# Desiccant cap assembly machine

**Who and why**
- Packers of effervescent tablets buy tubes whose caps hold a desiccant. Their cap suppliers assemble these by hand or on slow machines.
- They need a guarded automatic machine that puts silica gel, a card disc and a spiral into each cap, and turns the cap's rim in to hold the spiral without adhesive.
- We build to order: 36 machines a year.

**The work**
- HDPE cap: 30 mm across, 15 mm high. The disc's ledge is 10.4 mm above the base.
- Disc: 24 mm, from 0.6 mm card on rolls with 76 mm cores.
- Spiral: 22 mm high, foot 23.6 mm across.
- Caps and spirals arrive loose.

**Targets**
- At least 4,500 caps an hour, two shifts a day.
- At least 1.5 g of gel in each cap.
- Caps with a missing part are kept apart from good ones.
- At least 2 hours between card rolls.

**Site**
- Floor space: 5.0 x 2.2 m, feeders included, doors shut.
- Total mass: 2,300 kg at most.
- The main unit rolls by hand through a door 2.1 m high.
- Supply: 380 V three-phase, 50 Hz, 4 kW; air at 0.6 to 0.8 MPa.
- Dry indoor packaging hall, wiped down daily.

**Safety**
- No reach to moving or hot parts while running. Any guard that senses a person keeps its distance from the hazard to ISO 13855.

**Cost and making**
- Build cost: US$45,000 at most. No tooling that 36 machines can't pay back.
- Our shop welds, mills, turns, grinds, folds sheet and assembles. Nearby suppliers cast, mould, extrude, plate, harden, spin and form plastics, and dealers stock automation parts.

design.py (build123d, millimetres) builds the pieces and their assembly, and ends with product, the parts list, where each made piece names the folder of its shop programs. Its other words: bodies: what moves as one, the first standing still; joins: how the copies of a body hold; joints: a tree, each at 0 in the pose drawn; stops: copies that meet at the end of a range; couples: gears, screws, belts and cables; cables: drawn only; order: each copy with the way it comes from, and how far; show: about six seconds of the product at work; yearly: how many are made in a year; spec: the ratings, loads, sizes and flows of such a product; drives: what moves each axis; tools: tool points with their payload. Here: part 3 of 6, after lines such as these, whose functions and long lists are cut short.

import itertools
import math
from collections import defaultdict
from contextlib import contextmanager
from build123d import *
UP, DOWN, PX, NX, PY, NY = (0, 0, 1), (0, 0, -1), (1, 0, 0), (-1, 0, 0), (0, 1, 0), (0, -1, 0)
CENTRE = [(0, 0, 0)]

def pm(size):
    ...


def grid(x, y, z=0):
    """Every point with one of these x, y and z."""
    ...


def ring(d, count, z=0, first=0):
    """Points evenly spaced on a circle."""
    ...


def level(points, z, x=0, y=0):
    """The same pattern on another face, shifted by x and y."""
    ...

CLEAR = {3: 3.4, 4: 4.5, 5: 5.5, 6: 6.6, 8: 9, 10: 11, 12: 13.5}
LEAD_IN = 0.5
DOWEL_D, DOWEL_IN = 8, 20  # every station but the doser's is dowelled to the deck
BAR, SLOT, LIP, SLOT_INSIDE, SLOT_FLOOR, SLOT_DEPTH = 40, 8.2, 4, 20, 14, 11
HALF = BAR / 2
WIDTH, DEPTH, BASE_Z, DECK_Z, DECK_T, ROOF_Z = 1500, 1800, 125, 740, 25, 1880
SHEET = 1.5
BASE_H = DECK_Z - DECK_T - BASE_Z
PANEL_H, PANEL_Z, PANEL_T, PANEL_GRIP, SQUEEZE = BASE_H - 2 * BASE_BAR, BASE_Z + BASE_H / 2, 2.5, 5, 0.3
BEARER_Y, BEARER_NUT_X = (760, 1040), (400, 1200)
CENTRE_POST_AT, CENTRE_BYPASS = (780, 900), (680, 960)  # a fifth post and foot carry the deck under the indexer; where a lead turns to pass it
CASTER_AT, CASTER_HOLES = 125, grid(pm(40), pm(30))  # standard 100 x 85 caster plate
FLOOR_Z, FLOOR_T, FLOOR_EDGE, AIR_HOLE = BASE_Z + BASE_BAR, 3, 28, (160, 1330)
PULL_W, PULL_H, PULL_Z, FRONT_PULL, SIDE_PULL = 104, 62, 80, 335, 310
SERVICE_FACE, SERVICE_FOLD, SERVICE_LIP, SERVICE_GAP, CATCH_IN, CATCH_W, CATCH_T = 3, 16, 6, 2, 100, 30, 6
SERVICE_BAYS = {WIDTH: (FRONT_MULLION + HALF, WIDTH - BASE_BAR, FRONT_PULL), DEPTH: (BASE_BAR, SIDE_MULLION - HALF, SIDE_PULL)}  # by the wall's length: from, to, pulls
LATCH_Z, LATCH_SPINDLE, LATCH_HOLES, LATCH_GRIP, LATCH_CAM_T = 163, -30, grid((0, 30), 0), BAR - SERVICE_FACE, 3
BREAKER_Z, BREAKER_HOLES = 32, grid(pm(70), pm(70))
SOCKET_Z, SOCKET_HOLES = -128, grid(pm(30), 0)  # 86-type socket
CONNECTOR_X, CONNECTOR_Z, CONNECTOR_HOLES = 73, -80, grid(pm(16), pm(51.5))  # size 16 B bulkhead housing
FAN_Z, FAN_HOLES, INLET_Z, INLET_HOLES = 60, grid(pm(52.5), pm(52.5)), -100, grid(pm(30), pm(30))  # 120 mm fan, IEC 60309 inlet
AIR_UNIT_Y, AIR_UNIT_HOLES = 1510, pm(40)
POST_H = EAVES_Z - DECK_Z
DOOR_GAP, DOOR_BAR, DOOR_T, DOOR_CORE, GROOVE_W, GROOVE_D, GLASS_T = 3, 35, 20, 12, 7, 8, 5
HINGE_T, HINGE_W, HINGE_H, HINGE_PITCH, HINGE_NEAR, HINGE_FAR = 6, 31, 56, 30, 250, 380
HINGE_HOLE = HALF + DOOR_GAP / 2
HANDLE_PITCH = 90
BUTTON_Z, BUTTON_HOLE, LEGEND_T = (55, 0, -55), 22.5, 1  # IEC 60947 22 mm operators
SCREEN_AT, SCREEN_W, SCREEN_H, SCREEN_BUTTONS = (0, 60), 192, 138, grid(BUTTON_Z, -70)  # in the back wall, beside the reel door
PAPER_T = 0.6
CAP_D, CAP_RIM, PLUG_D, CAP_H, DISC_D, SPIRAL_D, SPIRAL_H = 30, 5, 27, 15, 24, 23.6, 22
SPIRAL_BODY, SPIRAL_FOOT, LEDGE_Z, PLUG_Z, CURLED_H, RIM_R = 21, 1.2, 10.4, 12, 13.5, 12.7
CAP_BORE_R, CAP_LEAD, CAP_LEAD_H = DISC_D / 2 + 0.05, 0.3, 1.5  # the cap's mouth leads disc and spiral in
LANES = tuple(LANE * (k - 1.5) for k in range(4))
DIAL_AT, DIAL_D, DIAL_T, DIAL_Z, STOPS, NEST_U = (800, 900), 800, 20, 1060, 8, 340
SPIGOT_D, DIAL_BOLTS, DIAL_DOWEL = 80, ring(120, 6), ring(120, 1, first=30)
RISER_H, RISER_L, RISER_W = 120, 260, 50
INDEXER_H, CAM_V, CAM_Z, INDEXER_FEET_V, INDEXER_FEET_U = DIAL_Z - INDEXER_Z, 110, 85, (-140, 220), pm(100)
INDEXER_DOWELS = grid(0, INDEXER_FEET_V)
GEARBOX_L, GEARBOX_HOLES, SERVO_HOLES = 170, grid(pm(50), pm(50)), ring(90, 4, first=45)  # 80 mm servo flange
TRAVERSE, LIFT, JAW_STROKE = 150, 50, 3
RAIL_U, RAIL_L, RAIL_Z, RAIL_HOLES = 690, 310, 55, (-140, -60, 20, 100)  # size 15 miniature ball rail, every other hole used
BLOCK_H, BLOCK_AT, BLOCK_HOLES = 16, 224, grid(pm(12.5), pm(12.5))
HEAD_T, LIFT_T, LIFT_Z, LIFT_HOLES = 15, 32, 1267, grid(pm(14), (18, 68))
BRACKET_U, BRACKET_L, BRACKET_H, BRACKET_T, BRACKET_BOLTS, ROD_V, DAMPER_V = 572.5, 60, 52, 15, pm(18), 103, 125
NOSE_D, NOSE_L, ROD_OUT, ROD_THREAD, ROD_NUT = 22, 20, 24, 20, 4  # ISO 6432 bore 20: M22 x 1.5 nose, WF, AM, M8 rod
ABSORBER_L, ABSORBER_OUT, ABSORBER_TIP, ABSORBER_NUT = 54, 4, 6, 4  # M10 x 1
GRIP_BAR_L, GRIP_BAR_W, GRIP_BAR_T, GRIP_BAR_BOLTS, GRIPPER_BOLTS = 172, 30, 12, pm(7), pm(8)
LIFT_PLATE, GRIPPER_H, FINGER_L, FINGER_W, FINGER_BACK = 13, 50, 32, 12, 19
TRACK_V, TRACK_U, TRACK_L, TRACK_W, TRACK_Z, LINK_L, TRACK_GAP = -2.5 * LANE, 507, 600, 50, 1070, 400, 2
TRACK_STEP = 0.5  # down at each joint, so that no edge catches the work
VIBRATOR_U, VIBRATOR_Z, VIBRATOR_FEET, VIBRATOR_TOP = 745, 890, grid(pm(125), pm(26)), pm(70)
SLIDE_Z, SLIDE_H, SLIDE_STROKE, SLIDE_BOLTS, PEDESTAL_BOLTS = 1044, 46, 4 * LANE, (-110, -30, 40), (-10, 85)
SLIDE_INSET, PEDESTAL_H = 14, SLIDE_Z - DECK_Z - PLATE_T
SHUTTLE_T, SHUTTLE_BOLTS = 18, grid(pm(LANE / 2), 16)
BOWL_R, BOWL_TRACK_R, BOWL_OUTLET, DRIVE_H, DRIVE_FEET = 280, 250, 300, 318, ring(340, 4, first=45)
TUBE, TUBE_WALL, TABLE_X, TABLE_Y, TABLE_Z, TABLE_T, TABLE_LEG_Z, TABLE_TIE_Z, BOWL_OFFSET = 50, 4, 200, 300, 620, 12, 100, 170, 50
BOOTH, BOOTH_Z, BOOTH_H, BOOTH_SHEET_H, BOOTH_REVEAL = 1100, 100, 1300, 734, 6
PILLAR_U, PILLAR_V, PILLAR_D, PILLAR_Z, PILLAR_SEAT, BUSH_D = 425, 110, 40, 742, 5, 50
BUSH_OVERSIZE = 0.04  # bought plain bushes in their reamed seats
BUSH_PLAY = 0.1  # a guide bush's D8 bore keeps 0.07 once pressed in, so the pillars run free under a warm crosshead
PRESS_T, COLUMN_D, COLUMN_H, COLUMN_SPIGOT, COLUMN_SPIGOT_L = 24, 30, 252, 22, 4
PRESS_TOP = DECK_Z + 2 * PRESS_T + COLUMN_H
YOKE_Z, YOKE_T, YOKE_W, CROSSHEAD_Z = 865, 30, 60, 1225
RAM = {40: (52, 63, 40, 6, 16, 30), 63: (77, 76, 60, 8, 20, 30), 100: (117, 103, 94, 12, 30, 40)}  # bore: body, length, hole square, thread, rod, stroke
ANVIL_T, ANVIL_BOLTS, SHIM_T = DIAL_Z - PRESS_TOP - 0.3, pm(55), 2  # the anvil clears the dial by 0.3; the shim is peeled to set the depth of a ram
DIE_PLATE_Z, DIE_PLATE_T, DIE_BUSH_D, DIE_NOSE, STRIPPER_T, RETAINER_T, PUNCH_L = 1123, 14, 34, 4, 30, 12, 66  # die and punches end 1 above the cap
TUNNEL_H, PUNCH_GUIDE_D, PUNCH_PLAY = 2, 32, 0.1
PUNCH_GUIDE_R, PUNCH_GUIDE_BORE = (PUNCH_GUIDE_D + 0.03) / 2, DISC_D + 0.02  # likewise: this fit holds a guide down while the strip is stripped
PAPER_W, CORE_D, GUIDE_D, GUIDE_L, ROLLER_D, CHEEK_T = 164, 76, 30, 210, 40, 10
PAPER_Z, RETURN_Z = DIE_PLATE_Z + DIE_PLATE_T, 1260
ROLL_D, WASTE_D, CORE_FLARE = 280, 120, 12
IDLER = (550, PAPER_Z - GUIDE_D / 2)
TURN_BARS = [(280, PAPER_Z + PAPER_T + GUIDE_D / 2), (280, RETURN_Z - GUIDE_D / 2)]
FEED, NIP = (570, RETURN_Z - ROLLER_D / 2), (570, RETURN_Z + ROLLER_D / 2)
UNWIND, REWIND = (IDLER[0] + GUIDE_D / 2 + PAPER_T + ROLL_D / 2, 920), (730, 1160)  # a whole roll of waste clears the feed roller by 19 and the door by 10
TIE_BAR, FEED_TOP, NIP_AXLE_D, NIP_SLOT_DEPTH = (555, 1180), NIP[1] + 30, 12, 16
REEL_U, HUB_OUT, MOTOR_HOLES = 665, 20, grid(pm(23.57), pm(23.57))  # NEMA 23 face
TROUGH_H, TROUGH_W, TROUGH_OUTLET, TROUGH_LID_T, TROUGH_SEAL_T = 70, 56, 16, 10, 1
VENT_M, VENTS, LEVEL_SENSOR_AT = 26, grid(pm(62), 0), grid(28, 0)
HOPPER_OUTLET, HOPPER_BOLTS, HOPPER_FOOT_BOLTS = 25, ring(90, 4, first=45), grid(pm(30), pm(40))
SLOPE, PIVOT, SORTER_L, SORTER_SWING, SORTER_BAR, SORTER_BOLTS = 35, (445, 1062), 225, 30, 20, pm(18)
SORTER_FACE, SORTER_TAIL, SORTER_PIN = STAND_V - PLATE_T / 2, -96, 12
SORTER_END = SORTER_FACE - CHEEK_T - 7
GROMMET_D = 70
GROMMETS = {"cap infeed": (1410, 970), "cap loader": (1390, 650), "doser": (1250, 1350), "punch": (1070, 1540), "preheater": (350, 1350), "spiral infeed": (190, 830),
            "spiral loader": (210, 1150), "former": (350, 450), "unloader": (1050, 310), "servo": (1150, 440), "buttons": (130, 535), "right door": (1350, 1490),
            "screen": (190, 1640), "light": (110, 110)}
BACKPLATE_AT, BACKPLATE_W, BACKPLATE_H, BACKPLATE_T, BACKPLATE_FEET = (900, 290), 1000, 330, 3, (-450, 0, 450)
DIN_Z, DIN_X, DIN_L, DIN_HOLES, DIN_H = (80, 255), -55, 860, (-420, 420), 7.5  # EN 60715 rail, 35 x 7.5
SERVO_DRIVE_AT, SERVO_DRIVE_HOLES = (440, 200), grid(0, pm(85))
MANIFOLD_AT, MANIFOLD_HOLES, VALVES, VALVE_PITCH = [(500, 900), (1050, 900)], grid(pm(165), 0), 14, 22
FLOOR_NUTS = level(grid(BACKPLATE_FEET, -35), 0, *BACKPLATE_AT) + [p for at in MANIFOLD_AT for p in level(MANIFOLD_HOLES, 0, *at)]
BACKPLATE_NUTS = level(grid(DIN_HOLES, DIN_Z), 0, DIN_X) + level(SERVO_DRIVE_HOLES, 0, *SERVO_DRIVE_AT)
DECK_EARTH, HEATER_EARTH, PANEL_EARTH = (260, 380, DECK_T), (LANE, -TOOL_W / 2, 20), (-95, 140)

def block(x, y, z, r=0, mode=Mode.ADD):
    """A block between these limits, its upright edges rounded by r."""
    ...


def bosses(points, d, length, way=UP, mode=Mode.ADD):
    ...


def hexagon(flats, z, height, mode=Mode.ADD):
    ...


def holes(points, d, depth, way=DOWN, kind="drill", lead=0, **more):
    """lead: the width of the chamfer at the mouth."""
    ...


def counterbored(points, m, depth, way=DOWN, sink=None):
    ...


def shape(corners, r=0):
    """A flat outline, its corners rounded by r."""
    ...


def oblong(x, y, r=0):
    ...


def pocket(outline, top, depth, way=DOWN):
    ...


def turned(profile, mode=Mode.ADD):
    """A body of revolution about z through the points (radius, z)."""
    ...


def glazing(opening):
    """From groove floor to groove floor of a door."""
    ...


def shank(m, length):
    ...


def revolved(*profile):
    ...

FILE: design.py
def gasket(bay, opening):
    """A door's glazing channel, drawn as the groove squeezes its walls, from 1.2 to 1."""
    x, y = glazing(bay) / 2, glazing(opening) / 2
    with BuildPart() as part:
        block(pm(x), pm(y), (-1, GLASS_T + 1))
        block(pm(x - 1), pm(y - 1), (0, GLASS_T), mode=Mode.SUBTRACT)
        block(pm(x - GROOVE_D - 4), pm(y - GROOVE_D - 4), (-1, GLASS_T + 1), mode=Mode.SUBTRACT)
    return part.part


def slot_gasket(w, h, t, free=0):
    """A channel round a panel's edge, drawn unsqueezed; panel and slot press its walls by 17 to 27%. free: the end of x at which the edge stays bare."""
    x, y = w / 2, h / 2
    with BuildPart() as part:
        block(pm(x + PANEL_GRIP + 1), pm(y + PANEL_GRIP + 1), ((t - SLOT) / 2 - SQUEEZE, (t + SLOT) / 2 + SQUEEZE))
        block(pm(x), pm(y), (t / 2 - 6, t / 2 + 6))
        block(pm(x + PANEL_GRIP), pm(y + PANEL_GRIP), (SQUEEZE, t - SQUEEZE), mode=Mode.SUBTRACT)
        block([side * (x - 2 + 10 * (side == free)) for side in pm(1)], pm(y - 2), pm(HALF), mode=Mode.SUBTRACT)
    return part.part


def snap_grommet(t):
    r = GROMMET_D / 2 - 0.1
    return revolved((r - 1.5, -t - 4), (r - 0.5, -t - 4), (r + 0.8, -t), (r, -t), (r, 0), (r + 5, 0), (r + 4, 3), (r, 3), (r - 1.5, 1))


# ---------------------------------------------------------------- bought fittings of cabinet and guard

def make_foot_pad():
    return revolved((0, 0), (50, 0), (50, 12), (44, 20), (16, 32), (0, 32))


def make_foot_stem():
    with BuildPart() as part:
        bosses([(0, 0, 32)], 16, 118)
        hexagon(24, 36, 14)
    return part.part


CASTER_AXLE = (22, 0, -72)


def make_caster_fork():
    with BuildPart() as part:
        block(pm(50), pm(42.5), (-4, 0), 6)
        bosses([(0, 0, -4)], 76, 18, DOWN)
        for y in (-24, 28):
            extrude(Plane.XZ.offset(-y) * shape([(-22, -22), (10, -82), (34, -82), (26, -22)]), 4, dir=NY)
        bosses([(CASTER_AXLE[0], -28, CASTER_AXLE[2])], 12, 56, PY)
        holes(CASTER_HOLES, CLEAR[8], 4)
    return part.part


def make_caster_wheel():  # its hub fills the fork
    return revolved((6, -24), (11, -24), (12, -23), (34, -23), (37.5, -19), (37.5, 19), (34, 23), (12, 23), (11, 24), (6, 24))


def make_leveller_body():
    with BuildPart() as part:
        block(pm(45), pm(28), (-6, 0), 6)
        turned([(0, -6), (24, -6), (24, -22), (27, -30), (27, -62), (8, -62), (8, -30), (0, -30)])
        holes(grid(pm(34), 0), CLEAR[8], 6)
    return part.part


def make_leveller_pad():
    return revolved((0, -34), (8, -34), (8, -62), (22, -62), (22, -78), (18, -80), (27, -88), (27, -BOOTH_Z), (0, -BOOTH_Z))


def make_pull():
    """z = 0 is the panel's face and z runs inward; two barbs catch behind the sheet."""
    x, y = PULL_W / 2, PULL_H / 2
    with BuildPart() as part:
        block(pm(x + 8), pm(y + 9), (-3, 0), 5)
        block(pm(x), pm(y), (0, 22), 3)
        block(pm(15), pm(y + 0.5), (SHEET, SHEET + 2))
        block(pm(x - 2), (2 - y, y - 18), (-3, 2), 3, Mode.SUBTRACT)
        block(pm(x - 2), pm(y - 1.5), (2, 20), 3, Mode.SUBTRACT)
    return part.part


def make_magnet_catch():
    """It is screwed to a rail's inner face, z = 0, and reaches round the rail's edge, toward +x, to the back of the panel."""
    with BuildPart() as part:
        block((-12, 44), pm(CATCH_W / 2), (0, CATCH_T))
        block((26, 44), pm(CATCH_W / 2), (SERVICE_FACE + SHEET - BAR, 0))
        block(pm(4), (6, CATCH_W / 2), (-2, 0))
        holes([(0, 0, CATCH_T)], CLEAR[5], CATCH_T)
    return part.part


def make_panel_latch():
    """Flat latch with a pop-out handle and a key cylinder. z = 0 is the panel's face; its spindle reaches in to the rail's inner face."""
    with BuildPart() as part:
        block(pm(42), pm(15), (-8, 0), 3)
        chamfer(part.faces().sort_by(Axis.Z)[0].edges(), 2)
        block(pm(38), pm(10), (-8, -7.5), 1.5, Mode.SUBTRACT)
        for x in ((-37, -19), (-18, 37)):
            block(x, pm(9), (-8.5, -7.5), 1)
        block((-29, -27), pm(4), (-8.5, -4), mode=Mode.SUBTRACT)
        bosses([(LATCH_SPINDLE, 0, 0)], 19, LATCH_GRIP)
        block([LATCH_SPINDLE + x for x in pm(4)], pm(4), (LATCH_GRIP, LATCH_GRIP + LATCH_CAM_T - 0.5))
        holes([(LATCH_SPINDLE, 0, LATCH_GRIP + LATCH_CAM_T)], 5, 12)
        holes(LATCH_HOLES, 4, 7)
    return part.part


def make_latch_cam():
    with BuildPart() as part:
        block(pm(9), (-10, 66), (0, LATCH_CAM_T), 4)
        block(pm(4.05), pm(4.05), (0, LATCH_CAM_T), mode=Mode.SUBTRACT)
    return part.part


BREAKER_LID = [(-78, 48), (-78, -42), (-30, -48), (0, -60), (30, -48), (78, -42), (78, 48)]


def make_breaker_box():
    with BuildPart() as part:
        block(pm(95), pm(95), (-52, 0), 6)
        chamfer(part.faces().sort_by(Axis.Z)[0].edges(), 5)
        pocket(shape(BREAKER_LID), -52, 22, UP)
        for k in range(7):
            block((-62 + 18 * k, -45 + 18 * k), (-22, 23), (-41, -30))
            block((-58 + 18 * k, -49 + 18 * k), (-14, -4), (-47, -41))
        bosses(CENTRE, 44, 8)
        holes(BREAKER_HOLES, 4, 10)
    return part.part


def make_breaker_lid():
    with BuildPart() as part:
        extrude(Pos(0, 0, -52) * shape(BREAKER_LID), 2, both=True)
        block(pm(10), (-54, -48), (-59, -54))
    return part.part


def make_socket():
    with BuildPart() as part:
        block(pm(43), pm(43), (-10, 0), 4)
        chamfer(part.faces().sort_by(Axis.Z)[0].edges(), 2)
        bosses(CENTRE, 44, 22)
        for x, y in ((-6, 18), (6, 18), (0, -6), (-7, -19), (7, -19)):
            block((x - 1, x + 1), (y - 4, y + 4), (-10, -2), mode=Mode.SUBTRACT)
        holes(SOCKET_HOLES, 4, 8)
    return part.part


def make_connector():
    with BuildPart() as part:
        block(pm(22), pm(58), (-8, 0), 4)
        block(pm(21), pm(47), (-29, -8), 5)
        block(pm(17), pm(42), (0, 14), 3)
        block(pm(17), pm(42), (-29, -24), 3, Mode.SUBTRACT)
        holes(grid(pm(6), [9 * k - 31.5 for k in range(8)], -24), 3, 6, UP)
        for y in pm(1):
            block(pm(26), sorted((y * 60, y * 66)), (-34, -24), 2)
            for x in pm(1):
                block(sorted((x * 21, x * 26)), sorted((y * 22, y * 62)), (-28, -18))
                block(sorted((x * 25, x * 26)), sorted((y * 22, y * 40)), (-41, -28))
                block(sorted((x * 24.2, x * 25)), sorted((y * 22, y * 40)), (-41, -38))
        holes(CONNECTOR_HOLES, 4, 8)
    return part.part


def make_connector_hood():
    with BuildPart() as part:
        block(pm(21), pm(47), (-110, -29), 5)
        chamfer(part.faces().sort_by(Axis.Z)[0].edges(), 3)
        bosses([(0, -47, -85)], 30, 28, NY)
        block(pm(16.8), pm(41.8), (-29, -24), 3)
        for y in pm(30):
            block(pm(25), (y - 8, y + 8), (-38, -32))  # lugs that the locking clips snap over
    return part.part


def make_fan():
    with BuildPart() as part:
        block(pm(75), pm(75), (-40, 0), 6)
        bosses([(0, 0, -30)], 112, 30, mode=Mode.SUBTRACT)
        for k in range(7):
            block(pm(50), (14 * k - 46, 14 * k - 38), (-40, -30), mode=Mode.SUBTRACT)
        bosses([(0, 0, -30)], 44, 30)
        holes(FAN_HOLES, 4, 10)
    return part.part


def make_mains_inlet():
    with BuildPart() as part:
        block(pm(38), pm(38), (-10, 0), 6)
        turned([(0, 15), (22, 15), (22, 0), (31, -10), (31, -60), (28, -60), (28, -20), (0, -20)])
        bosses(ring(30, 5, -20), 5, 30, DOWN)
        holes(INLET_HOLES, 4, 8)
    return part.part


def make_air_unit():
    """Lock-out valve, filter-regulator, dump valve, mist separator and membrane dryer on a wall bracket; z = 0 is the wall and y is up."""
    with BuildPart() as part:
        block(pm(55), (-110, 10), (0, 3), 3)
        block(pm(120), (-130, -80), (3, 62), 4)
        for x in pm(85):
            bosses([(x, -130, 34)], 46, 70, NY)
            bosses([(x, -200, 34)], 16, 18, NY)
        bosses([(35, -130, 34)], 40, 150, NY)
        bosses(grid((-85, 0), -80, 36), 36, 42, PY)
        bosses([(-85, -105, 62)], 42, 16)
        holes(grid(AIR_UNIT_HOLES, 0, 3), CLEAR[6], 3)
    return part.part


def hinge_leaf(side):
    """The pin is the z axis, and y = HINGE_T lies on the bars."""
    block(sorted((side * 6, side * HINGE_W)), (0, HINGE_T), pm(HINGE_H / 2))
    holes(grid(side * HINGE_HOLE, 0, pm(HINGE_PITCH / 2)), CLEAR[5], HINGE_T, PY)


def make_hinge_post_leaf():
    with BuildPart() as part:
        hinge_leaf(-1)
        for z in (-HINGE_H / 2, HINGE_H / 4):
            bosses([(0, 0, z)], 11, HINGE_H / 4)
            block((-7, 0), (0, 5), (z, z + HINGE_H / 4))
        bosses([(0, 0, -HINGE_H / 4)], 5, HINGE_H / 2)
    return part.part


def make_hinge_door_leaf():
    with BuildPart() as part:
        hinge_leaf(1)
        bosses([(0, 0, -HINGE_H / 4)], 11, HINGE_H / 2)
        block((0, 7), (0, 5), pm(HINGE_H / 4))
        holes([(0, 0, HINGE_H / 4)], 5.1, HINGE_H / 2)
    return part.part


def make_door_handle():
    x = HANDLE_PITCH / 2
    with BuildPart() as part:
        extrude(Plane.XZ * oblong(pm(x + 10), (-20, 36), 12), 8, both=True)
        extrude(Plane.XZ * oblong(pm(x - 8), (-20, 27), 6), 8, both=True, mode=Mode.SUBTRACT)
        split(bisect_by=Plane.XY)
        counterbored(grid(pm(x), 0, 36), 5, 36, sink=30)
    return part.part


def make_door_switch():
    """It is screwed to a post's inner face, z = 0, and reaches round behind the door's stile."""
    with BuildPart() as part:
        block((-14, 56), pm(25), (0, 16), 3)
        block((25, 56), pm(25), (DOOR_T + 3 - BAR, 0), 3)
        holes(grid(0, pm(HINGE_PITCH / 2), 16), CLEAR[5], 16)
    return part.part


def make_legend_plate():
    with BuildPart() as part:
        block(pm(15), (-15, 34), (-LEGEND_T, 0), 3)
        holes(CENTRE, BUTTON_HOLE, LEGEND_T)
    return part.part


def push_button(head_d, head_h):
    return revolved((0, -head_h), (head_d / 2 - 3, -head_h), (head_d / 2, 3 - head_h), (head_d / 2, 9 - head_h), (12, 9 - head_h), (12, -4), (15, -4), (15, 0), (11, 0), (11, 14), (9.5, 14), (9.5, 45), (0, 45))


def make_touch_screen():
    x, y = SCREEN_W / 2, SCREEN_H / 2
    with BuildPart() as part:
        block(pm(x + 6), pm(y + 6), (-6, 0), 5)
        block(pm(77), pm(44), (-6, -5), mode=Mode.SUBTRACT)
        block(pm(x), pm(y), (0, 30), 2)
        for clip in pm(60):
            block((clip - 10, clip + 10), pm(y + 0.8), (GLASS_T, GLASS_T + 2))
    return part.part


LIGHT_OUT, LIGHT_TOP, LIGHT_TIER = 32, -88, 42


def make_light_base():
    """It hangs from the eaves' inner slot: z = 0 is the bar's face and y is up."""
    with BuildPart() as part:
        block(pm(25), (-50, 12), (0, 6), 3)
        block(pm(15), (-50, -40), (6, LIGHT_OUT))
        bosses([(0, -36, LIGHT_OUT)], 30, -36 - LIGHT_TOP, NY)
        holes(grid(pm(HINGE_PITCH / 2), 0, 6), CLEAR[5], 6)
    return part.part


def light_tier():
    return revolved((0, 0), (13, 0), (15, 2), (15, LIGHT_TIER - 2), (13, LIGHT_TIER), (0, LIGHT_TIER))


# ---------------------------------------------------------------- bought controls

def make_din_rail():
    with BuildPart() as part:
        block(pm(DIN_L / 2), pm(13.5), (0, DIN_H))
        block(pm(DIN_L / 2), pm(17.5), (DIN_H - 1, DIN_H))
        block(pm(DIN_L / 2), pm(12.5), (1, DIN_H), mode=Mode.SUBTRACT)
        holes(grid(DIN_HOLES, 0, 1), CLEAR[5], 1)
    return part.part


def din_unit(name):
    """A case with a terminal ledge above and below, and a spring foot that clips behind the rail's flanges at z = 0."""
    w, h, d = CONTROLS[name][:3]
    with BuildPart() as part:
        block(pm(w / 2), pm(h / 2), (-3, 0.7 * d))
        block(pm(w / 2), pm(h / 2 - 14), (0.7 * d, d))
        block(pm(w / 2), pm(17.5), (-1, 0), mode=Mode.SUBTRACT)
        block(pm(w / 2), pm(17), (-3, -1), mode=Mode.SUBTRACT)
        holes(grid([12 * (k - (w // 12 - 1) / 2) for k in range(w // 12)], pm(h / 2 - 7), 0.7 * d), 5, 4)
    return part.part


def make_earth_stud():
    with BuildPart() as part:
        turned([(0, 0), (5, 0), (5, 3), (2.5, 3), (2.5, 14), (0, 14)])
        hexagon(8, 3, 5)
    return part.part


def make_earth_lug():
    with BuildPart() as part:
        block((-5, 12), pm(5), (0, 1), 2)
        bosses([(9, 0, 1)], 6, 11)
        holes(CENTRE, CLEAR[5], 1, UP)
    return part.part


def make_servo_drive():
    with BuildPart() as part:
        block(pm(28), pm(93), (0, 3))
        block(pm(28), pm(77), (3, 165), 2)
        for k in range(4):
            block((6 * k + 3, 6 * k + 6), pm(77), (10, 80), mode=Mode.SUBTRACT)
        for y in (-55, -10, 35):
            block((-20, -4), (y, y + 32), (165, 175))
        holes(level(SERVO_DRIVE_HOLES, 3), CLEAR[5], 3)
    return part.part


VALVE_X = [VALVE_PITCH * (k - (VALVES - 1) / 2) for k in range(VALVES)]


def make_valve_manifold():
    with BuildPart() as part:
        block(pm(175), pm(35), (0, 24), 3)
        for x in VALVE_X:
            block((x - 9, x + 9), (-45, 60), (24, 54))
        bosses(grid(VALVE_X, pm(12), 54), 12, 14)
        holes(level(MANIFOLD_HOLES, 24), CLEAR[5], 24)
    return part.part


# ---------------------------------------------------------------- bought indexing drive

CAM_AT = (0, CAM_V, CAM_Z)
TURRET_BEARINGS, CAM_BEARINGS = ((45, DOWN), (140, UP)), ((-120, UP), (120, DOWN))


def make_indexer_housing():
    with BuildPart() as part:
        block(pm(RISER_L / 2), (-120, 200), (0, 180), 10)
        block(pm(RISER_L / 2), (-160, 240), (0, 20), 10)
        block(pm(100), (-100, 185), (45, 140), 10, Mode.SUBTRACT)
        holes([(0, 0, 180)], 125, 160)
        holes([(0, 0, 20)], 90, 5)
        holes([(-130, CAM_V, CAM_Z)], 62, 260, PX)
        holes([(-100, CAM_V, CAM_Z)], 126, 200, PX)
        holes([(130, CAM_V + y, CAM_Z + z) for y, z, _ in GEARBOX_HOLES], 8, 18, NX)
        holes(grid(INDEXER_FEET_U, INDEXER_FEET_V, 20), CLEAR[12], 20)
        holes(INDEXER_DOWELS, DOWEL_D, 20, UP)
        bosses([(60, 150, 180)], 20, 10)
        block((-155, -130), (CAM_V - 10, CAM_V + 10), (CAM_Z + 38, CAM_Z + 62))
    return part.part


def make_indexer_turret():
    with BuildPart() as part:
        turned([(20, 18), (40, 18), (40, 45), (50, 45), (50, 140), (40, 140), (40, 182), (80, 182), (80, INDEXER_H),
                (SPIGOT_D / 2 - 0.01, INDEXER_H), (SPIGOT_D / 2 - 0.01, INDEXER_H + 9), (SPIGOT_D / 2 - 1, INDEXER_H + 10), (20, INDEXER_H + 10)])
        for x, y, _ in ring(2, STOPS):
            bosses([(48 * x, 48 * y, CAM_Z)], 22, 18, (x, y, 0))
        holes(level(DIAL_BOLTS, INDEXER_H), 10, 18)
        holes(level(DIAL_DOWEL, INDEXER_H), 6, 12)
    return part.part


def make_indexer_camshaft():
    waist = [(CAM_V - math.sqrt(68 ** 2 - z ** 2), z) for z in range(-40, 41, 10)]
    with BuildPart() as part:
        turned([(0, -150), (15, -150), (15, -100), (20, -100), (20, -40), *waist, (20, 40), (20, 100), (15, 100), (15, 175), (0, 175)])
        block((0, 36), pm(10), (-148, -140))
    return part.part


def make_gearbox_case():
    with BuildPart() as part:
        block(pm(60), pm(60), (0, 12), 6)
        bosses(CENTRE, 90, GEARBOX_L - 40)
        block(pm(42), pm(42), (GEARBOX_L - 40, GEARBOX_L), 6)
        holes(CENTRE, 60, GEARBOX_L, UP)
        holes([(0, 0, GEARBOX_L)], 70, 4)
        holes(GEARBOX_HOLES, CLEAR[8], 12, UP)
        holes(level(SERVO_HOLES, GEARBOX_L), 6, 15)
    return part.part


def make_gearbox_output():
    return revolved((15, 5), (29.95, 5), (29.95, 110), (0, 110), (0, 46), (15, 46))


def make_gearbox_input():
    return revolved((0, 111), (29.95, 111), (29.95, 125), (20, 125), (20, GEARBOX_L - 8), (9.5, GEARBOX_L - 8), (9.5, GEARBOX_L - 36), (0, GEARBOX_L - 36))


def make_servo_stator():
    """Flange at z = 0, then windings, holding brake and encoder, with two connectors."""
    with BuildPart() as part:
        block(pm(40), pm(40), (0, 8), 5)
        extrude(Pos(0, 0, 8) * shape([(40, -13), (40, 13), (13, 40), (-13, 40), (-40, 13), (-40, -13), (-13, -40), (13, -40)]), 135, dir=UP)
        bosses([(0, 0, 143)], 66, 25)
        bosses(CENTRE, 70, 3, DOWN)
        bosses([(30, 0, 110), (30, 0, 155)], 20, 24, PX)
        turned([(0, -3), (9.55, -3), (9.55, 15), (22.5, 15), (22.5, 105), (7.55, 105), (7.55, 160), (0, 160)], Mode.SUBTRACT)
        holes(SERVO_HOLES, CLEAR[6], 8, UP)
    return part.part


def make_servo_rotor():
    return revolved((0, -35), (9.5, -35), (9.5, 15), (22, 15), (22, 105), (7.5, 105), (7.5, 158), (0, 158))


# ---------------------------------------------------------------- bought cylinders, guides and motors

def round_cylinder(stroke):
    """ISO 6432, bore 20. The nose's shoulder is z = 0; ports and reed switches face +x."""
    back = -stroke - 65
    with BuildPart() as part:
        turned([(0, back), (13.5, back), (13.5, back + 28), (11, back + 28), (11, -25), (13.5, -25), (13.5, 0), (NOSE_D / 2, 0), (NOSE_D / 2, NOSE_L),
                (4.05, NOSE_L), (4.05, -20), (10, -20), (10, -stroke - 30), (0, -stroke - 30)])
        bosses(grid(11, 0, (-12, back + 14)), 11, 18, PX)
        for z in (-38, back + 30):
            block((10.5, 17), pm(4), (z, z + 11))
    return part.part


def round_cylinder_rod(stroke, extra=0, thread=ROD_THREAD):
    """Drawn in, with its nut at the thread's root."""
    tip = ROD_OUT + extra + thread
    with BuildPart() as part:
        turned([(0, -stroke - 30), (9.95, -stroke - 30), (9.95, -stroke - 20), (4, -stroke - 20), (4, tip), (0, tip)])
        hexagon(13, ROD_OUT + extra, ROD_NUT)
    return part.part


def ram_cylinder(bore):
    """Compact cylinder, hung by its back at z = 0; its ports, with their speed and check valves, face -y."""
    body, length, square, m, rod, stroke = RAM[bore]
    with BuildPart() as part:
        block(pm(body / 2), pm(body / 2), (-length, 0), 5)
        holes([(0, 0, -10)], bore, stroke + 12)
        holes([(0, 0, -length)], rod + 0.1, length - 15, UP)
        holes(grid(pm(square / 2), pm(square / 2)), m, 20)
        for z in (-12, 10 - length):
            bosses([(0, -body / 2, z)], 14, 18, NY)
            bosses([(0, -body / 2 - 10, z)], 8, 20, NX)
        block((10, 16), (-body / 2 - 4, -body / 2), (8 - length, -8))
    return part.part


RAM_REACH = PRESS_TOP - PRESS_T - YOKE_Z - YOKE_T - SHIM_T


def ram_rod(bore):
    r = RAM[bore][4] / 2
    return revolved((0, -10), (0, 20 - RAM_REACH), (5, 20 - RAM_REACH), (5, -RAM_REACH), (r, -RAM_REACH), (r, -22), (bore / 2 - 0.05, -22), (bore / 2 - 0.05, -10))


def make_guide_bush():
    r, outside = (PILLAR_D + BUSH_PLAY) / 2, (BUSH_D + BUSH_OVERSIZE) / 2
    return revolved((r, -PRESS_T), (outside - 0.5, -PRESS_T), (outside, 1 - PRESS_T), (outside, 0), (28, 0), (28, 12), (r, 12))


def make_punch_guide():
    r, outside, length = PUNCH_GUIDE_BORE / 2, PUNCH_GUIDE_R, STRIPPER_T - TUNNEL_H
    return revolved((r, -length), (outside - 0.5, -length), (outside, 1 - length), (outside, 0), (outside + 2, 0), (outside + 2, 4), (r + LEAD_IN, 4), (r, 4 - LEAD_IN))


def make_lift_cylinder():
    """Guided cylinder, bore 16; its underside is z = 0 and its back faces +x. Each port has a speed valve and a pilot check valve."""
    with BuildPart() as part:
        block(pm(LIFT_T / 2), pm(32), (0, 96), 2)
        holes(grid(0, pm(23)), 10.06, 96, UP)
        holes(CENTRE, 8.1, 20, UP)
        holes([(0, 0, 20)], 16, LIFT + 10, UP)
        holes([(LIFT_T / 2, y, z) for y, z, _ in LIFT_HOLES], 5, 12, NX)
        bosses(grid(0, pm(9), 96), 11, 20)
        bosses(grid(0, pm(9), 99), 15, 11)
        bosses(grid(0, pm(9), 104), 6, 15, NX)  # the speed valves' needles
    return part.part


def make_lift_rod():
    with BuildPart() as part:
        block(pm(13), pm(31), (-LIFT_PLATE, -5), 2)
        bosses(grid(0, pm(23), -5), 10, 100)
        bosses([(0, 0, -5)], 8, LIFT + 25)
        bosses([(0, 0, LIFT + 20)], 15.9, 10)
        holes(grid(GRIP_BAR_BOLTS, 0, -LIFT_PLATE), 5, 8, UP)
    return part.part


def make_gripper():
    """Parallel gripper, bore 16, hung by its top at z = 0; the jaws run along x."""
    with BuildPart() as part:
        block(pm(15), pm(12), (10 - GRIPPER_H, 0), 5)
        block(pm(27), pm(9), (-GRIPPER_H, 10 - GRIPPER_H))
        block(pm(27), pm(6.05), (2.95 - GRIPPER_H, 7.05 - GRIPPER_H), mode=Mode.SUBTRACT)
        block(pm(27), pm(4.05), (-GRIPPER_H, 3 - GRIPPER_H), mode=Mode.SUBTRACT)
        bosses([(-15, 0, -14)], 8, 8, NX)
        holes(grid(GRIPPER_BOLTS, 0), 4, 11)
    return part.part


def make_gripper_jaw():
    """x = 0 is the face that takes the finger, z = 0 the shoulder above it."""
    with BuildPart() as part:
        block((-12, 4), pm(6), (4, 8))
        block((-12, 4), pm(4), (0, 4))
        block((0, 4), pm(4), (-13, 0))
        holes([(4, 0, -7)], CLEAR[3], 4, NX)
    return part.part


def make_ball_rail():
    with BuildPart() as part:
        block(pm(RAIL_L / 2), pm(7.5), (0, 10))
        for y in ((6.5, 7.5), (-7.5, -6.5)):
            block(pm(RAIL_L / 2), y, (6, 8), mode=Mode.SUBTRACT)
        counterbored(grid(RAIL_HOLES, 0, 10), 3, 10, sink=4.5)
    return part.part


def make_rail_block():
    with BuildPart() as part:
        block(pm(29), pm(16), (4, BLOCK_H), 1)
        block(pm(29), pm(7.53), (4, 10.2), mode=Mode.SUBTRACT)
        for y in ((6.55, 8), (-8, -6.55)):
            block(pm(29), y, (6.03, 7.97))
        holes(level(BLOCK_HOLES, BLOCK_H), 3, 5.5)
    return part.part


def make_shock_absorber():  # its plunger is drawn pushed in to the stop, at z = 0
    return revolved((0, -ABSORBER_L), (5, -ABSORBER_L), (5, -2), (ABSORBER_TIP / 2, -2), (ABSORBER_TIP / 2, 0), (0, 0))


def make_escapement_slide():
    """Ball-screw slide along x, with its stepper at +x."""
    with BuildPart() as part:
        block(pm(140), pm(25), (0, 34))
        block(pm(SLIDE_STROKE / 2 + 35), pm(17), (6, 34), mode=Mode.SUBTRACT)
        bosses([(-130, 11, 22)], 8, 260, PX)
        block((140, 165), pm(19), (2, 40), 2)
        block((165, 225), pm(21), (0, 42), 2)
        holes(grid(SLIDE_BOLTS, 0, 6), CLEAR[5], 6)
    return part.part


def make_escapement_table():
    with BuildPart() as part:
        block(pm(35), pm(16.97), (13, 34))
        block(pm(35), pm(24), (34, SLIDE_H), 2)
        holes([(-35, 11, 22)], 8.06, 70, PX)
        holes(level(SHUTTLE_BOLTS, SLIDE_H, 0, -SLIDE_INSET), 4, 10)
    return part.part


def small_motor(length):
    """NEMA 23 face at z = 0, the body above it."""
    with BuildPart() as part:
        block(pm(28.5), pm(28.5), (0, 6), 4)
        block(pm(28.5), pm(18), (6, length), 2)
        block(pm(18), pm(28.5), (6, length), 2)
        bosses(CENTRE, 38.1, 1.6, DOWN)
        turned([(0, -2), (4.03, -2), (4.03, 10), (15.5, 10), (15.5, length - 10), (0, length - 10)], Mode.SUBTRACT)
        holes(MOTOR_HOLES, CLEAR[4], 6, UP)
    return part.part


def small_rotor(length):
    with BuildPart() as part:
        turned([(0, -37), (4, -37), (4, 10), (15, 10), (15, length - 10), (0, length - 10)])
        block((3.5, 5), pm(4), (-37, -20), mode=Mode.SUBTRACT)
    return part.part


def make_nip_axle():
    r = NIP_AXLE_D / 2
    end = [(0, 1 - NIP_SLOT_DEPTH), (r, 1 - NIP_SLOT_DEPTH), (r, 0.2), (9, 0.2), (9, 5), (r, 5)]
    return revolved(*end, *((x, GUIDE_L - z) for x, z in end[::-1]))


def make_spring_plunger():
    """Its pin, at z = 0, is pushed in by 2 of its 5."""
    with BuildPart() as part:
        turned([(0, 0), (2.25, 0), (2.25, 3), (5, 3), (5, 33), (0, 33)])
        hexagon(3, 29, 4, Mode.SUBTRACT)
    return part.part


def make_thumb_screw():
    return revolved(*shank(5, 40), (2.5, 0), (9.5, 0), (10, 0.5), (10, 3.5), (9.5, 4), (0, 4))


def make_sorter_actuator():
    with BuildPart() as part:
        turned([(5.03, -4), (8, -4), (8, 0), (25, 0), (25, 55), (0, 55), (0, 48), (12, 48), (12, 15), (5.03, 15)])
        for z in (20, 42):  # the ports, with their speed valves
            bosses([(23, 0, z)], 10, 14, PX)
            bosses([(31, 0, z)], 5, 12, NY)
        holes(grid(0, SORTER_BOLTS), 5, 12, UP)
    return part.part


def make_sorter_vane():
    with BuildPart() as part:
        turned([(0, -40), (5, -40), (5, 15), (11.9, 15), (11.9, 48), (0, 48)])
        holes([(5, 0, SORTER_END - SORTER_PIN - SORTER_FACE)], 4, 10, NX)
    return part.part


def sensor(barrel):
    with BuildPart() as part:
        turned([(0, -barrel), (6, -barrel), (6, 25), (4, 25), (4, 33), (0, 33)])
        hexagon(17, 0, 4)
    return part.part


def make_thermocouple():
    with BuildPart() as part:
        bosses([(0, 0, -8)], 6, 20)
        hexagon(10, 0, 5)
    return part.part


def make_vent_filter():
    return revolved((9.5, -9), (VENT_M / 2, -9), (VENT_M / 2, 0), (17, 0), (17, 8), (22, 8), (22, 88), (0, 88), (0, 84), (9.5, 84))


def make_trough_seal():
    with BuildPart() as part:
        block(pm(88), pm(26), (0, TROUGH_SEAL_T))
        block(pm(82), pm(20), (0, TROUGH_SEAL_T), mode=Mode.SUBTRACT)
    return part.part


def make_hose_tail():
    with BuildPart() as part:
        turned([(0, -9), (11, -9), (11, 0), (10, 8), (10, 28), (0, 28)])
        hexagon(27, 0, 8)
        holes([(0, 0, 28)], 16, 37)
    return part.part


def make_air_conveyor():
    """Gel falls in at the top, z = 0, and a ring nozzle blows it out toward +y."""
    with BuildPart() as part:
        block(pm(40), pm(40), (-58, 0), 5)
        bosses([(0, 36, -35)], 20, 30, PY)
        bosses([(0, -36, -35)], 12, 14, NY)
        holes(CENTRE, 25, 43)
        holes([(0, 66, -35)], 16, 66, NY)
        holes(HOPPER_BOLTS, 6, 12)
    return part.part


# ---------------------------------------------------------------- bought feeders, and the work

VIBRATOR_H = TRACK_Z - VIBRATOR_Z


def make_vibrator_base():
    with BuildPart() as part:
        bosses(VIBRATOR_FEET, 28, 38)
        block(pm(145), pm(41), (38, 60), 4)
        holes(VIBRATOR_FEET, 6, 14, UP)
    return part.part


def make_vibrator_body():
    with BuildPart() as part:
        extrude(Plane.XZ * shape([(-135, 60), (125, 60), (125, 160), (-115, 160)]), 38, both=True)
        block((-110, 110), pm(25), (160, VIBRATOR_H))
        for y, way in zip(pm(38), (NY, PY)):  # each side cover's seam and screws
            block(pm(140), (y - 0.6, y + 0.6), (88, 89), mode=Mode.SUBTRACT)
            bosses(grid((-100, 90), y, 74), 9, 2.5, way)
        holes(grid(VIBRATOR_TOP, 0, VIBRATOR_H), 6, 14)
    return part.part


def make_bowl_drive():
    with BuildPart() as part:
        bosses(DRIVE_FEET, 50, 35)
        turned([(0, 35), (220, 35), (220, 90), (205, 95), (205, DRIVE_H - 25), (150, DRIVE_H - 20), (150, DRIVE_H), (0, DRIVE_H)])
        bosses([(-215, 0, 60)], 22, 25, NX)  # cable gland
        holes(DRIVE_FEET, 10, 22, UP)
    return part.part


def bowl(hand, item_d, outlet_z):
    """Two turns of track climb the wall and leave it toward -x, on the side of y that hand gives."""
    top, inner = outlet_z + 3 * TRACK_STEP - TABLE_Z - TABLE_T - DRIVE_H, 2 * BOWL_TRACK_R - BOWL_R + 10
    rise = (top - 5) / 4
    with BuildPart() as part:
        turned([(0, 0), (BOWL_R, 0), (BOWL_R, top + 35), (BOWL_R - 3, top + 35), (BOWL_R - 3, 3), (inner - 20, 3), (0, 35)])
        for k in range(4):
            start = Pos(0, 0, 5 + k * rise) * Rot(0, 0, 90 + 180 * k)
            sweep(start * (Plane.XZ * oblong((inner, BOWL_R - 1), (-3, 0))), start * Edge.make_helix(2 * rise, rise, BOWL_TRACK_R), is_frenet=True)
        block((-BOWL_OUTLET, 2), (BOWL_TRACK_R - 18, BOWL_TRACK_R + 18), (top - 4, top + 16))
        block((-BOWL_OUTLET, 2), [BOWL_TRACK_R + y for y in pm(item_d / 2 + 0.2)], (top + 0.2, top + 40), mode=Mode.SUBTRACT)
        if hand < 0:
            mirror(about=Plane.XZ, mode=Mode.REPLACE)
    return part.part


def cap(*rim):
    """The rim runs from the plug's shoulder over the top to the bore that takes the disc."""
    return revolved((0, 0), (CAP_D / 2 - 0.6, 0), (CAP_D / 2, 0.6), (CAP_D / 2, CAP_RIM), (PLUG_D / 2, CAP_RIM), (PLUG_D / 2, PLUG_Z), (RIM_R, PLUG_Z),
                    *rim, (rim[-1][0], LEDGE_Z), (11, LEDGE_Z), (11, 1.5), (0, 1.5))


def make_cap():
    return cap((RIM_R, CAP_H), (CAP_BORE_R + CAP_LEAD, CAP_H), (CAP_BORE_R, CAP_H - CAP_LEAD_H))


def make_curled_cap():  # without its gel, disc and spiral
    foot, lip = LEDGE_Z + PAPER_T + SPIRAL_FOOT, SPIRAL_BODY / 2 + 0.4
    return cap((RIM_R, CURLED_H - 1), (RIM_R - 1, CURLED_H), (lip, CURLED_H), (lip, foot), (CAP_BORE_R, foot))


def make_spiral():
    r = SPIRAL_BODY / 2
    with BuildPart() as part:
        turned([(r - 2.4, 0), (SPIRAL_D / 2, 0), (SPIRAL_D / 2, SPIRAL_FOOT), (r, SPIRAL_FOOT), (r, 2), (r - 2.4, 2)])
        for angle in (0, 120, 240):
            start = Rot(0, 0, angle) * Pos(0, 0, 1)
            sweep(start * (Plane.XZ * oblong((r - 2, r - 0.4), pm(0.8))), start * Edge.make_helix(3 * SPIRAL_H, SPIRAL_H - 2, r - 1.2), is_frenet=True)
        turned([(r - 2.4, SPIRAL_H - 2), (r, SPIRAL_H - 2), (r, SPIRAL_H), (r - 2.4, SPIRAL_H)])
    return part.part


def paper_roll(d):
    """The hubs have flared the ends of its core."""
    r = CORE_D / 2
    return revolved((r + 1, 0), (d / 2, 0), (d / 2, PAPER_W), (r + 1, PAPER_W), (r, PAPER_W - CORE_FLARE), (r, CORE_FLARE))


def make_paper_strip():
    """From the roll over the idler, through the die, round the turn bars and through the nip to the waste reel; its origin is the die."""
    t = PAPER_T / 2
    up, back = IDLER[0] + GUIDE_D / 2 + t, TURN_BARS[0][0] - GUIDE_D / 2 - t
    fall = math.atan2(FEED[1] - REWIND[1], REWIND[0] - FEED[0]) - math.asin((WASTE_D - ROLLER_D) / 2 / math.dist(FEED, REWIND))
    over, onto = FEED[0] + (ROLLER_D / 2 + t) * math.tan(fall / 2), WASTE_D / 2 + t
    way = [(up, UNWIND[1]), (up, PAPER_Z + t), (back, PAPER_Z + t), (back, RETURN_Z + t), (over, RETURN_Z + t),
           (REWIND[0] + onto * math.sin(fall), REWIND[1] + onto * math.cos(fall))]
    with BuildPart() as part:
        with BuildLine() as path:
            FilletPolyline(*level(way, 0, -NEST_U, -PAPER_Z), radius=GUIDE_D / 2 + t)
        with BuildSketch(Plane((up - NEST_U, UNWIND[1] - PAPER_Z, 0), x_dir=PX, z_dir=PY)):
            Rectangle(PAPER_T, PAPER_W)
        sweep(path=path.wire())
        holes(grid([0, -27], 2, LANES), DISC_D + 0.1, 4, NY)
        holes(grid([27 * k for k in range(-1, 14)], RETURN_Z - PAPER_Z + 2, LANES), DISC_D + 0.1, 45, NY)
    return part.part


# ---------------------------------------------------------------- fitting: each copy's place and body, in the order of assembly

PLACES, BODIES = defaultdict(list), defaultdict(list, frame=[])
JOINS, JOINTS, END_STOPS, DRIVES, COUPLES, CABLES, TOOLS, ORDER = ([] for _ in range(8))
BENCHES, GROUPS = [ORDER], defaultdict(int)
ORIGIN = (0, 0, 0)


def plain(vector):
    return tuple(round(v, 6) + 0 for v in vector)


class Site:
    """A frame in which pieces are fitted to one body. A fitted copy is a site too, and has a name."""

    def __init__(self, place, body="frame", name=None):
        self.place, self.body, self.name = place, body, name

    def at(self, point=ORIGIN, z=UP, x=None):
        return Site(self.place * Plane(point, x_dir=x or (PY if z in (PX, NX) else PX), z_dir=z).location, self.body)

    def swung(self, angle):
        return Site(self.place * Rot(0, 0, angle), self.body)

    def on(self, body):
        return Site(self.place, body)

    def point(self, point=ORIGIN):
        return plain((self.place * Pos(*point)).position)

    def way(self, way):
        return plain((self.place * Pos(*way)).position - self.place.position)

    def lay(self, piece, point=ORIGIN, z=UP, x=None, join=None):
        copy = self.at(point, z, x)
        PLACES[piece].append(copy.place)
        copy.name = f"{piece}-{len(PLACES[piece])}"
        BODIES[self.body].append(copy.name)
        if join:
            copy.join(*join)
        return copy

    def join(self, other, how):
        JOINS.append([self.name, other.name, how])

    def put(self, copies, come=UP, travel=60):
        BENCHES[-1].append({"put": [copy.name for copy in copies], "from": self.way(come), "travel": travel})
        return copies

    def fit(self, piece, point=ORIGIN, z=UP, x=None, come=UP, travel=60, join=None):
        return self.fit_all(piece, [point], z, x, come, travel, join)[0]

    def fit_all(self, piece, points, z=UP, x=None, come=UP, travel=60, join=None):
        return self.put([self.lay(piece, point, z, x, join) for point in points], come, travel)

    def screws(self, m, length, points, head=UP, kind="Cap screw"):
        return self.fit_all(f"{kind} M{m}x{length}", points, head, come=head, travel=length + 12)

    @contextmanager
    def bench(self, name, come=UP, travel=60, **way_in):
        """What is fitted meanwhile is built aside, and then brought in as one: straight, or by a turn and a path."""
        GROUPS[name] += 1
        name = f"{name} {GROUPS[name]}"
        BENCHES.append([])
        yield
        steps = BENCHES.pop()
        BENCHES[-1] += [{"group": name, "steps": steps}, {"put": ["@" + name], **(way_in or {"from": self.way(come), "travel": travel})}]

    def joint(self, name, kind, axis, span=None, point=ORIGIN, **more):
        """A new body of the joint's name, carried by this site's."""
        JOINTS.append({"name": name, "type": kind, "on": self.body, "moves": name, "at": self.point(point), "axis": self.way(axis), **({"range": span} if span else {}), **more})
        return self.on(name)


def drive(joint, fixed, moving, rated, peak, speed, **more):
    DRIVES.append({"joint": joint, "by": [fixed.name, moving.name], "rated": rated, "peak": peak, "speed": speed, **more})


def air_drive(joint, case, rod, bore, speed, span, rod_d=8, stops=None):
    """Rated on the rod side, the weaker, at 0.6 MPa, and peak at 0.8. Without other stops, the piston ends its stroke on the end caps."""
    area = math.pi * (bore ** 2 - rod_d ** 2) / 4
    drive(joint, case, rod, round(0.6 * area), round(0.8 * area), speed)
    end_stops(joint, span, stops or 2 * [(rod, case)])


def end_stops(joint, span, pairs):
    END_STOPS.extend({"joint": joint, "at": end, "between": [moving.name, fixed.name]} for end, (moving, fixed) in zip(span, pairs))


CELL = Site(Location())
WALLS = {"front": CELL, "right": CELL.at((WIDTH, 0, 0), x=PY), "back": CELL.at((WIDTH, DEPTH, 0), x=NX), "left": CELL.at((0, DEPTH, 0), x=NY)}  # x along the wall, y inward
WALL_LENGTH = {"front": WIDTH, "right": DEPTH, "back": WIDTH, "left": DEPTH}


def station(angle):
    return CELL.at((*DIAL_AT, 0)).swung(angle)


def deck_dowels(site, points):
    JOINS.extend([pin.name, "Deck-1", "press"] for pin in site.fit_all("Dowel 8x40", level(points, DECK_Z - DOWEL_IN)))


def fit_absorber(site, tip, way, x, out=ABSORBER_OUT):
    """Screwed through its plate until the tip stands out so far, and locked by a nut on the longer end."""
    absorber = site.at(tip, way, x).fit("Shock absorber", come=DOWN)
    face, side = (-out, UP) if out > ABSORBER_OUT else (-out - BRACKET_T, DOWN)
    absorber.fit("Absorber nut", (0, 0, face), side, come=side, travel=45)
    return absorber


# cables and hoses

BLACK, GREY, ORANGE, BLUE, EARTH = "black rubber", "#70757a plastic", "#e2711d plastic", "#2456c8 plastic", "green plastic"
CONTROL, LANDED, THREADED, MANIFOLDS = {}, defaultdict(int), defaultdict(int), []
GROMMET_WAYS = ring(46, 12) + ring(22, 6)


def rounded_run(d, points, body="frame"):
    """Straight runs through the points, with a bend of six diameters' radius at each corner where there is room."""
    points = [Vector(p) for p in points]
    legs = [b - a for a, b in zip(points, points[1:])]
    room = [leg.length * (0.9 if k in (0, len(legs) - 1) else 0.48) for k, leg in enumerate(legs)]
    through = [(points[0], legs[0])]
    for k, (corner, a, b) in enumerate(zip(points[1:], legs, legs[1:])):
        back = min(6 * d, room[k], room[k + 1])
        through += [(corner - a.normalized() * back, a), (corner + b.normalized() * back, b)]
    return [[body, plain(p), plain(way.normalized())] for p, way in [*through, (points[-1], legs[-1])]]


def cable(d, finish, points, moving=()):
    CABLES.append({"d": d, "finish": finish, "through": [*moving, *rounded_run(d, points)]})


def terminal(unit):
    """The next free terminal on top of a control unit."""
    w, h, d = CONTROLS[unit.rpartition("-")[0]][:3]
    row, place = divmod(LANDED[unit], w // 12)
    LANDED[unit] += 1
    return CONTROL[unit].point((12 * (place - (w // 12 - 1) / 2), h / 2, 0.6 * d - 10 * row))


def valve(manifold):
    """The two ports of a manifold's next free valve."""
    LANDED[manifold] += 1
    return [MANIFOLDS[manifold].point((VALVE_X[LANDED[manifold] - 1], y, 68)) for y in pm(12)]


def to_cabinet(d, finish, points, grommet, end, body=None):
    """A line from a device through a deck grommet to its terminal or valve. From a moving body it gets there in a free loop."""
    x, y, _ = level(GROMMET_WAYS, 0, *GROMMETS[grommet])[THREADED[grommet]]
    THREADED[grommet] += 1
    under = 622 - 8 * (len(CABLES) % 8)
    down = [(x, y, points[-1][2]), (x, y, under), (end[0], end[1], under), end]
    if body:
        cable(d, finish, down, rounded_run(d, points, body))
    else:
        cable(d, finish, [*points, *down])


def along(site, *points):
    return [site.point(p) for p in points]


def from_panel(d, finish, copy, point, end, via=()):
    """A lead from the back of a unit in a cabinet panel."""
    start, inside = along(copy, point, (point[0], point[1], 110))
    under = 622 - 8 * (len(CABLES) % 4)
    cable(d, finish, [start, inside, *level([inside, *via, end], under), end])


# framing

def fit_bar(site, piece, start, length, cores=(0,), come=UP, travel=60, nuts=(), nut_m=8, nut_face=PY, ends=(True, True), x=PY):
    """A bar along the site's x, with a button screw in each core whose head slides into the slot of the bar it butts against."""
    with site.bench(piece.lower(), come, travel):
        bar = site.fit(piece, start, PX, x)
        for z in sorted(nuts, reverse=True):
            bar.fit(f"Slot nut M{nut_m}", (HALF * nut_face[0], HALF * len(cores) * nut_face[1], z), nut_face, UP, DOWN, z + 20)
        if ends[0]:
            bar.screws(8, 25, grid(0, cores, -LIP), DOWN, "Button screw")
        if ends[1]:
            bar.screws(8, 25, grid(0, cores, length + LIP), UP, "Button screw")
    return bar


def fit_end_cap(bar, z=0, way=DOWN):
    """It covers a sawn end that a hand can reach."""
    bar.fit("End cap", (0, 0, z), way, come=way, travel=20, join=(bar, "press"))


def cap_posts(piece, height):
    """Their tops are capped once all bars and nuts have gone down their slots."""
    for number, place in enumerate(PLACES[piece], 1):
        fit_end_cap(Site(place, name=f"{piece}-{number}"), height, UP)


STRIPS = []


def strips(bar, length, faces, slots=(0,), half=HALF, piece=None):
    """Cover strips for these faces of a bar; they are snapped in when the frame stands."""
    for face in faces:
        STRIPS.append((bar, piece or f"Strip {length}", face, [(half * face[0] + s * face[1], half * face[1] + s * face[0], 0) for s in slots]))


def snap_strips():
    steps = defaultdict(list)
    while STRIPS:
        bar, piece, face, points = STRIPS.pop(0)
        steps[tuple(bar.way(face))] += [bar.lay(piece, p, face, UP, (bar, "snap")) for p in points]
    for way, copies in steps.items():
        CELL.put(copies, way, 8)


# cabinet

CONTROLS = {  # width, height, depth, grams, finish, what it is
    "Terminal strip": (216, 60, 50, 900, "#8b9096 plastic", "row of 36 double-deck spring terminals 2.5 mm2 with fuses and earth terminals, DIN rail"),
    "PLC": (216, 90, 85, 1100, "#3a3f45 plastic", "PLC 24 V DC, 48 inputs, 40 transistor outputs, 4 pulse axes, 2 thermocouple inputs, DIN rail"),
    "Safety relay": (72, 100, 115, 400, "#e6c417 plastic", "configurable safety relay 24 V DC for stop buttons and door switches, DIN rail"),
    "Stepper driver": (36, 100, 80, 280, "black plastic", "stepper driver 24 V 4.2 A, DIN rail"),
    "Rewind driver": (36, 100, 80, 300, "black plastic", "closed-loop stepper driver 24 V 4 A with encoder input and torque mode, DIN rail"),
    "Heater relay": (24, 90, 100, 250, "#3a3f45 plastic", "solid-state relay 230 V 10 A with heat sink, DIN rail"),
    "Power supply": (86, 125, 128, 1600, "aluminium", "power supply 230 V to 24 V DC 20 A, DIN rail"),
    "Contactor": (48, 80, 90, 380, "#d9dbd8 plastic", "contactor 3-pole 400 V 18 A, coil 24 V DC, DIN rail"),
    "Feeder controller": (60, 125, 110, 700, "#d9dbd8 plastic", "vibratory feeder controller 230 V 5 A, DIN rail"),
}
CONTROL_ROWS = (["Power supply", "Contactor", "Contactor"] + 4 * ["Feeder controller"],
                ["Terminal strip", "PLC", "Safety relay"] + 3 * ["Stepper driver"] + ["Rewind driver"] + 2 * ["Heater relay"])

def fit_controls():
    with CELL.bench("floor", travel=BASE_H):
        sheet = CELL.fit("Cabinet floor", (0, 0, FLOOR_Z))
        sheet.fit_all("Clinch nut M5", FLOOR_NUTS, come=DOWN, join=(sheet, "press"))
    floor = sheet.at((0, 0, FLOOR_T))
    floor.fit("Floor grommet", (*AIR_HOLE, 0), join=(sheet, "snap"))
    floor.screws(8, 12, grid(BEARER_NUT_X, BEARER_Y))
    for at in MANIFOLD_AT:
        MANIFOLDS.append(floor.fit("Valve manifold", (*at, 0)))
        MANIFOLDS[-1].screws(5, 30, level(MANIFOLD_HOLES, 24))
    with floor.bench("backplate"):
        back = floor.fit("Backplate", (*BACKPLATE_AT, 0), NY)
        back.fit_all("Clinch nut M5", BACKPLATE_NUTS, come=DOWN, join=(back, "press"))
    back.screws(5, 10, grid(BACKPLATE_FEET, BACKPLATE_T, 35), PY, "Button screw")
    for y, row in zip(DIN_Z, CONTROL_ROWS):
        rail = back.fit("DIN rail", (DIN_X, y, BACKPLATE_T))
        rail.screws(5, 8, grid(DIN_HOLES, 0, 1), kind="Button screw")
        x = DIN_HOLES[0] + 10
        for name in row:
            unit = rail.fit(name, (x + CONTROLS[name][0] / 2, 0, DIN_H), travel=20, join=(rail, "snap"))
            CONTROL[unit.name] = unit
            x += CONTROLS[name][0] + 12
    CONTROL["servo"] = back.fit("Servo drive", (*SERVO_DRIVE_AT, BACKPLATE_T))
    CONTROL["servo"].screws(5, 10, level(SERVO_DRIVE_HOLES, 3), kind="Button screw")
    for k, name in enumerate(list(CONTROL)[:len(CONTROL_ROWS[0])]):
        start, end = terminal(name), CONTROL["Terminal strip-1"].point((24 * k - 20, -30, 20) if k < 5 else (24 * k - 200, -30, 20))
        z = 382 + 4 * k
        cable(5, GREY, [start, (*start[:2], z), (*end[:2], z), end])
    for k, name in enumerate(list(CONTROL)[len(CONTROL_ROWS[0]) + 1:-1]):
        for source, d, z in (("Terminal strip-1", 5, 530 + 5 * k), ("PLC-1", 4, 528 + 4 * k)):  # supply, signals
            if source != name:
                start, end = terminal(source), terminal(name)
                cable(d, GREY, [start, (*start[:2], z), (*end[:2], z), end])
    for manifold in MANIFOLDS:
        start, end = manifold.point((170, 22, 24)), terminal("PLC-1")
        cable(8, GREY, [start, (*start[:2], 575), (*end[:2], 575), end])
    for source, out, d in (("Terminal strip-1", 150, 8), ("PLC-1", 60, 6)):
        start, end = terminal(source), CONTROL["servo"].point((-14, 77, out))
        cable(d, GREY, [start, (*start[:2], 556), (*end[:2], 556), end])


def fit_gasket(pane, piece):
    BENCHES[-1].append({"put": [pane.lay(piece).name], "in_place": "wound"})


def fit_panel(wall, start, width, z, piece, gasket=None):
    """A panel or pane with its gasket. Its origin is the middle of its outer face; z runs inward and y up."""
    name, _, kind = piece.rpartition(" ")
    panel = wall.fit(piece, (start + width / 2, HALF - (PANEL_T if kind == "panel" else GLASS_T) / 2, z), PY, NX, travel=POST_H)
    fit_gasket(panel, gasket or f"{name} gasket")
    return panel


def earth_lug(copy, point, way):
    lug = copy.fit("Earth lug", point, way, come=way)
    lug.screws(5, 10, [(0, 0, 1)], kind="Button screw")
    return lug


def panel_unit(panel, piece, x, y, screws):
    unit = panel.fit(piece, (x, y, 0), come=DOWN)
    unit.screws(4, 8, level(screws, SHEET), kind="Button screw")
    return unit


FEEDER_SOCKETS, CATCHES, MAINS = {}, defaultdict(list), []


@contextmanager
def hung_panel(name, piece, start, end, catches, latches=(0,)):
    """A cabinet panel is fitted out, hooked in with its top leaning outward, swung shut and locked."""
    wall = WALLS[name]
    lean = {"at": wall.point((0, SERVICE_FACE + 2 * SHEET, FLOOR_Z + 2 * SHEET)), "axis": wall.way(PX), "angle": 10}
    with wall.bench("cabinet panel", turn=lean, path=[wall.way((0, 0, 10)), wall.way((0, -80, 0))]):
        panel = wall.fit(piece, ((start + end) / 2, SERVICE_FACE, PANEL_Z - SERVICE_GAP / 2), PY, NX)
        locks = [panel_unit(panel, "Panel latch", x, LATCH_Z, LATCH_HOLES) for x in latches]
        yield panel
        stud = panel.fit("Earth stud", (*PANEL_EARTH, SHEET), join=(panel, "weld"))
        from_panel(4, EARTH, stud, (0, 0, 14), terminal("Terminal strip-1"), [CENTRE_BYPASS] if piece == "Inlet panel" else [])
    for catch in catches:
        panel.join(catch, "magnet")
    for lock in locks:
        lock.fit("Latch cam", (LATCH_SPINDLE, 0, LATCH_GRIP), travel=20).screws(5, 10, [(0, 0, LATCH_CAM_T)], kind="Button screw")


def fit_service_panel(name):
    start, end, pull = SERVICE_BAYS[WALL_LENGTH[name]]
    with hung_panel(name, "Side panel" if WALL_LENGTH[name] == DEPTH else "Front panel", start, end, CATCHES[name][:2], pm(pull)) as panel:
        panel.fit_all("Recessed pull", grid(pm(pull), PULL_Z), come=DOWN, join=(panel, "snap"))
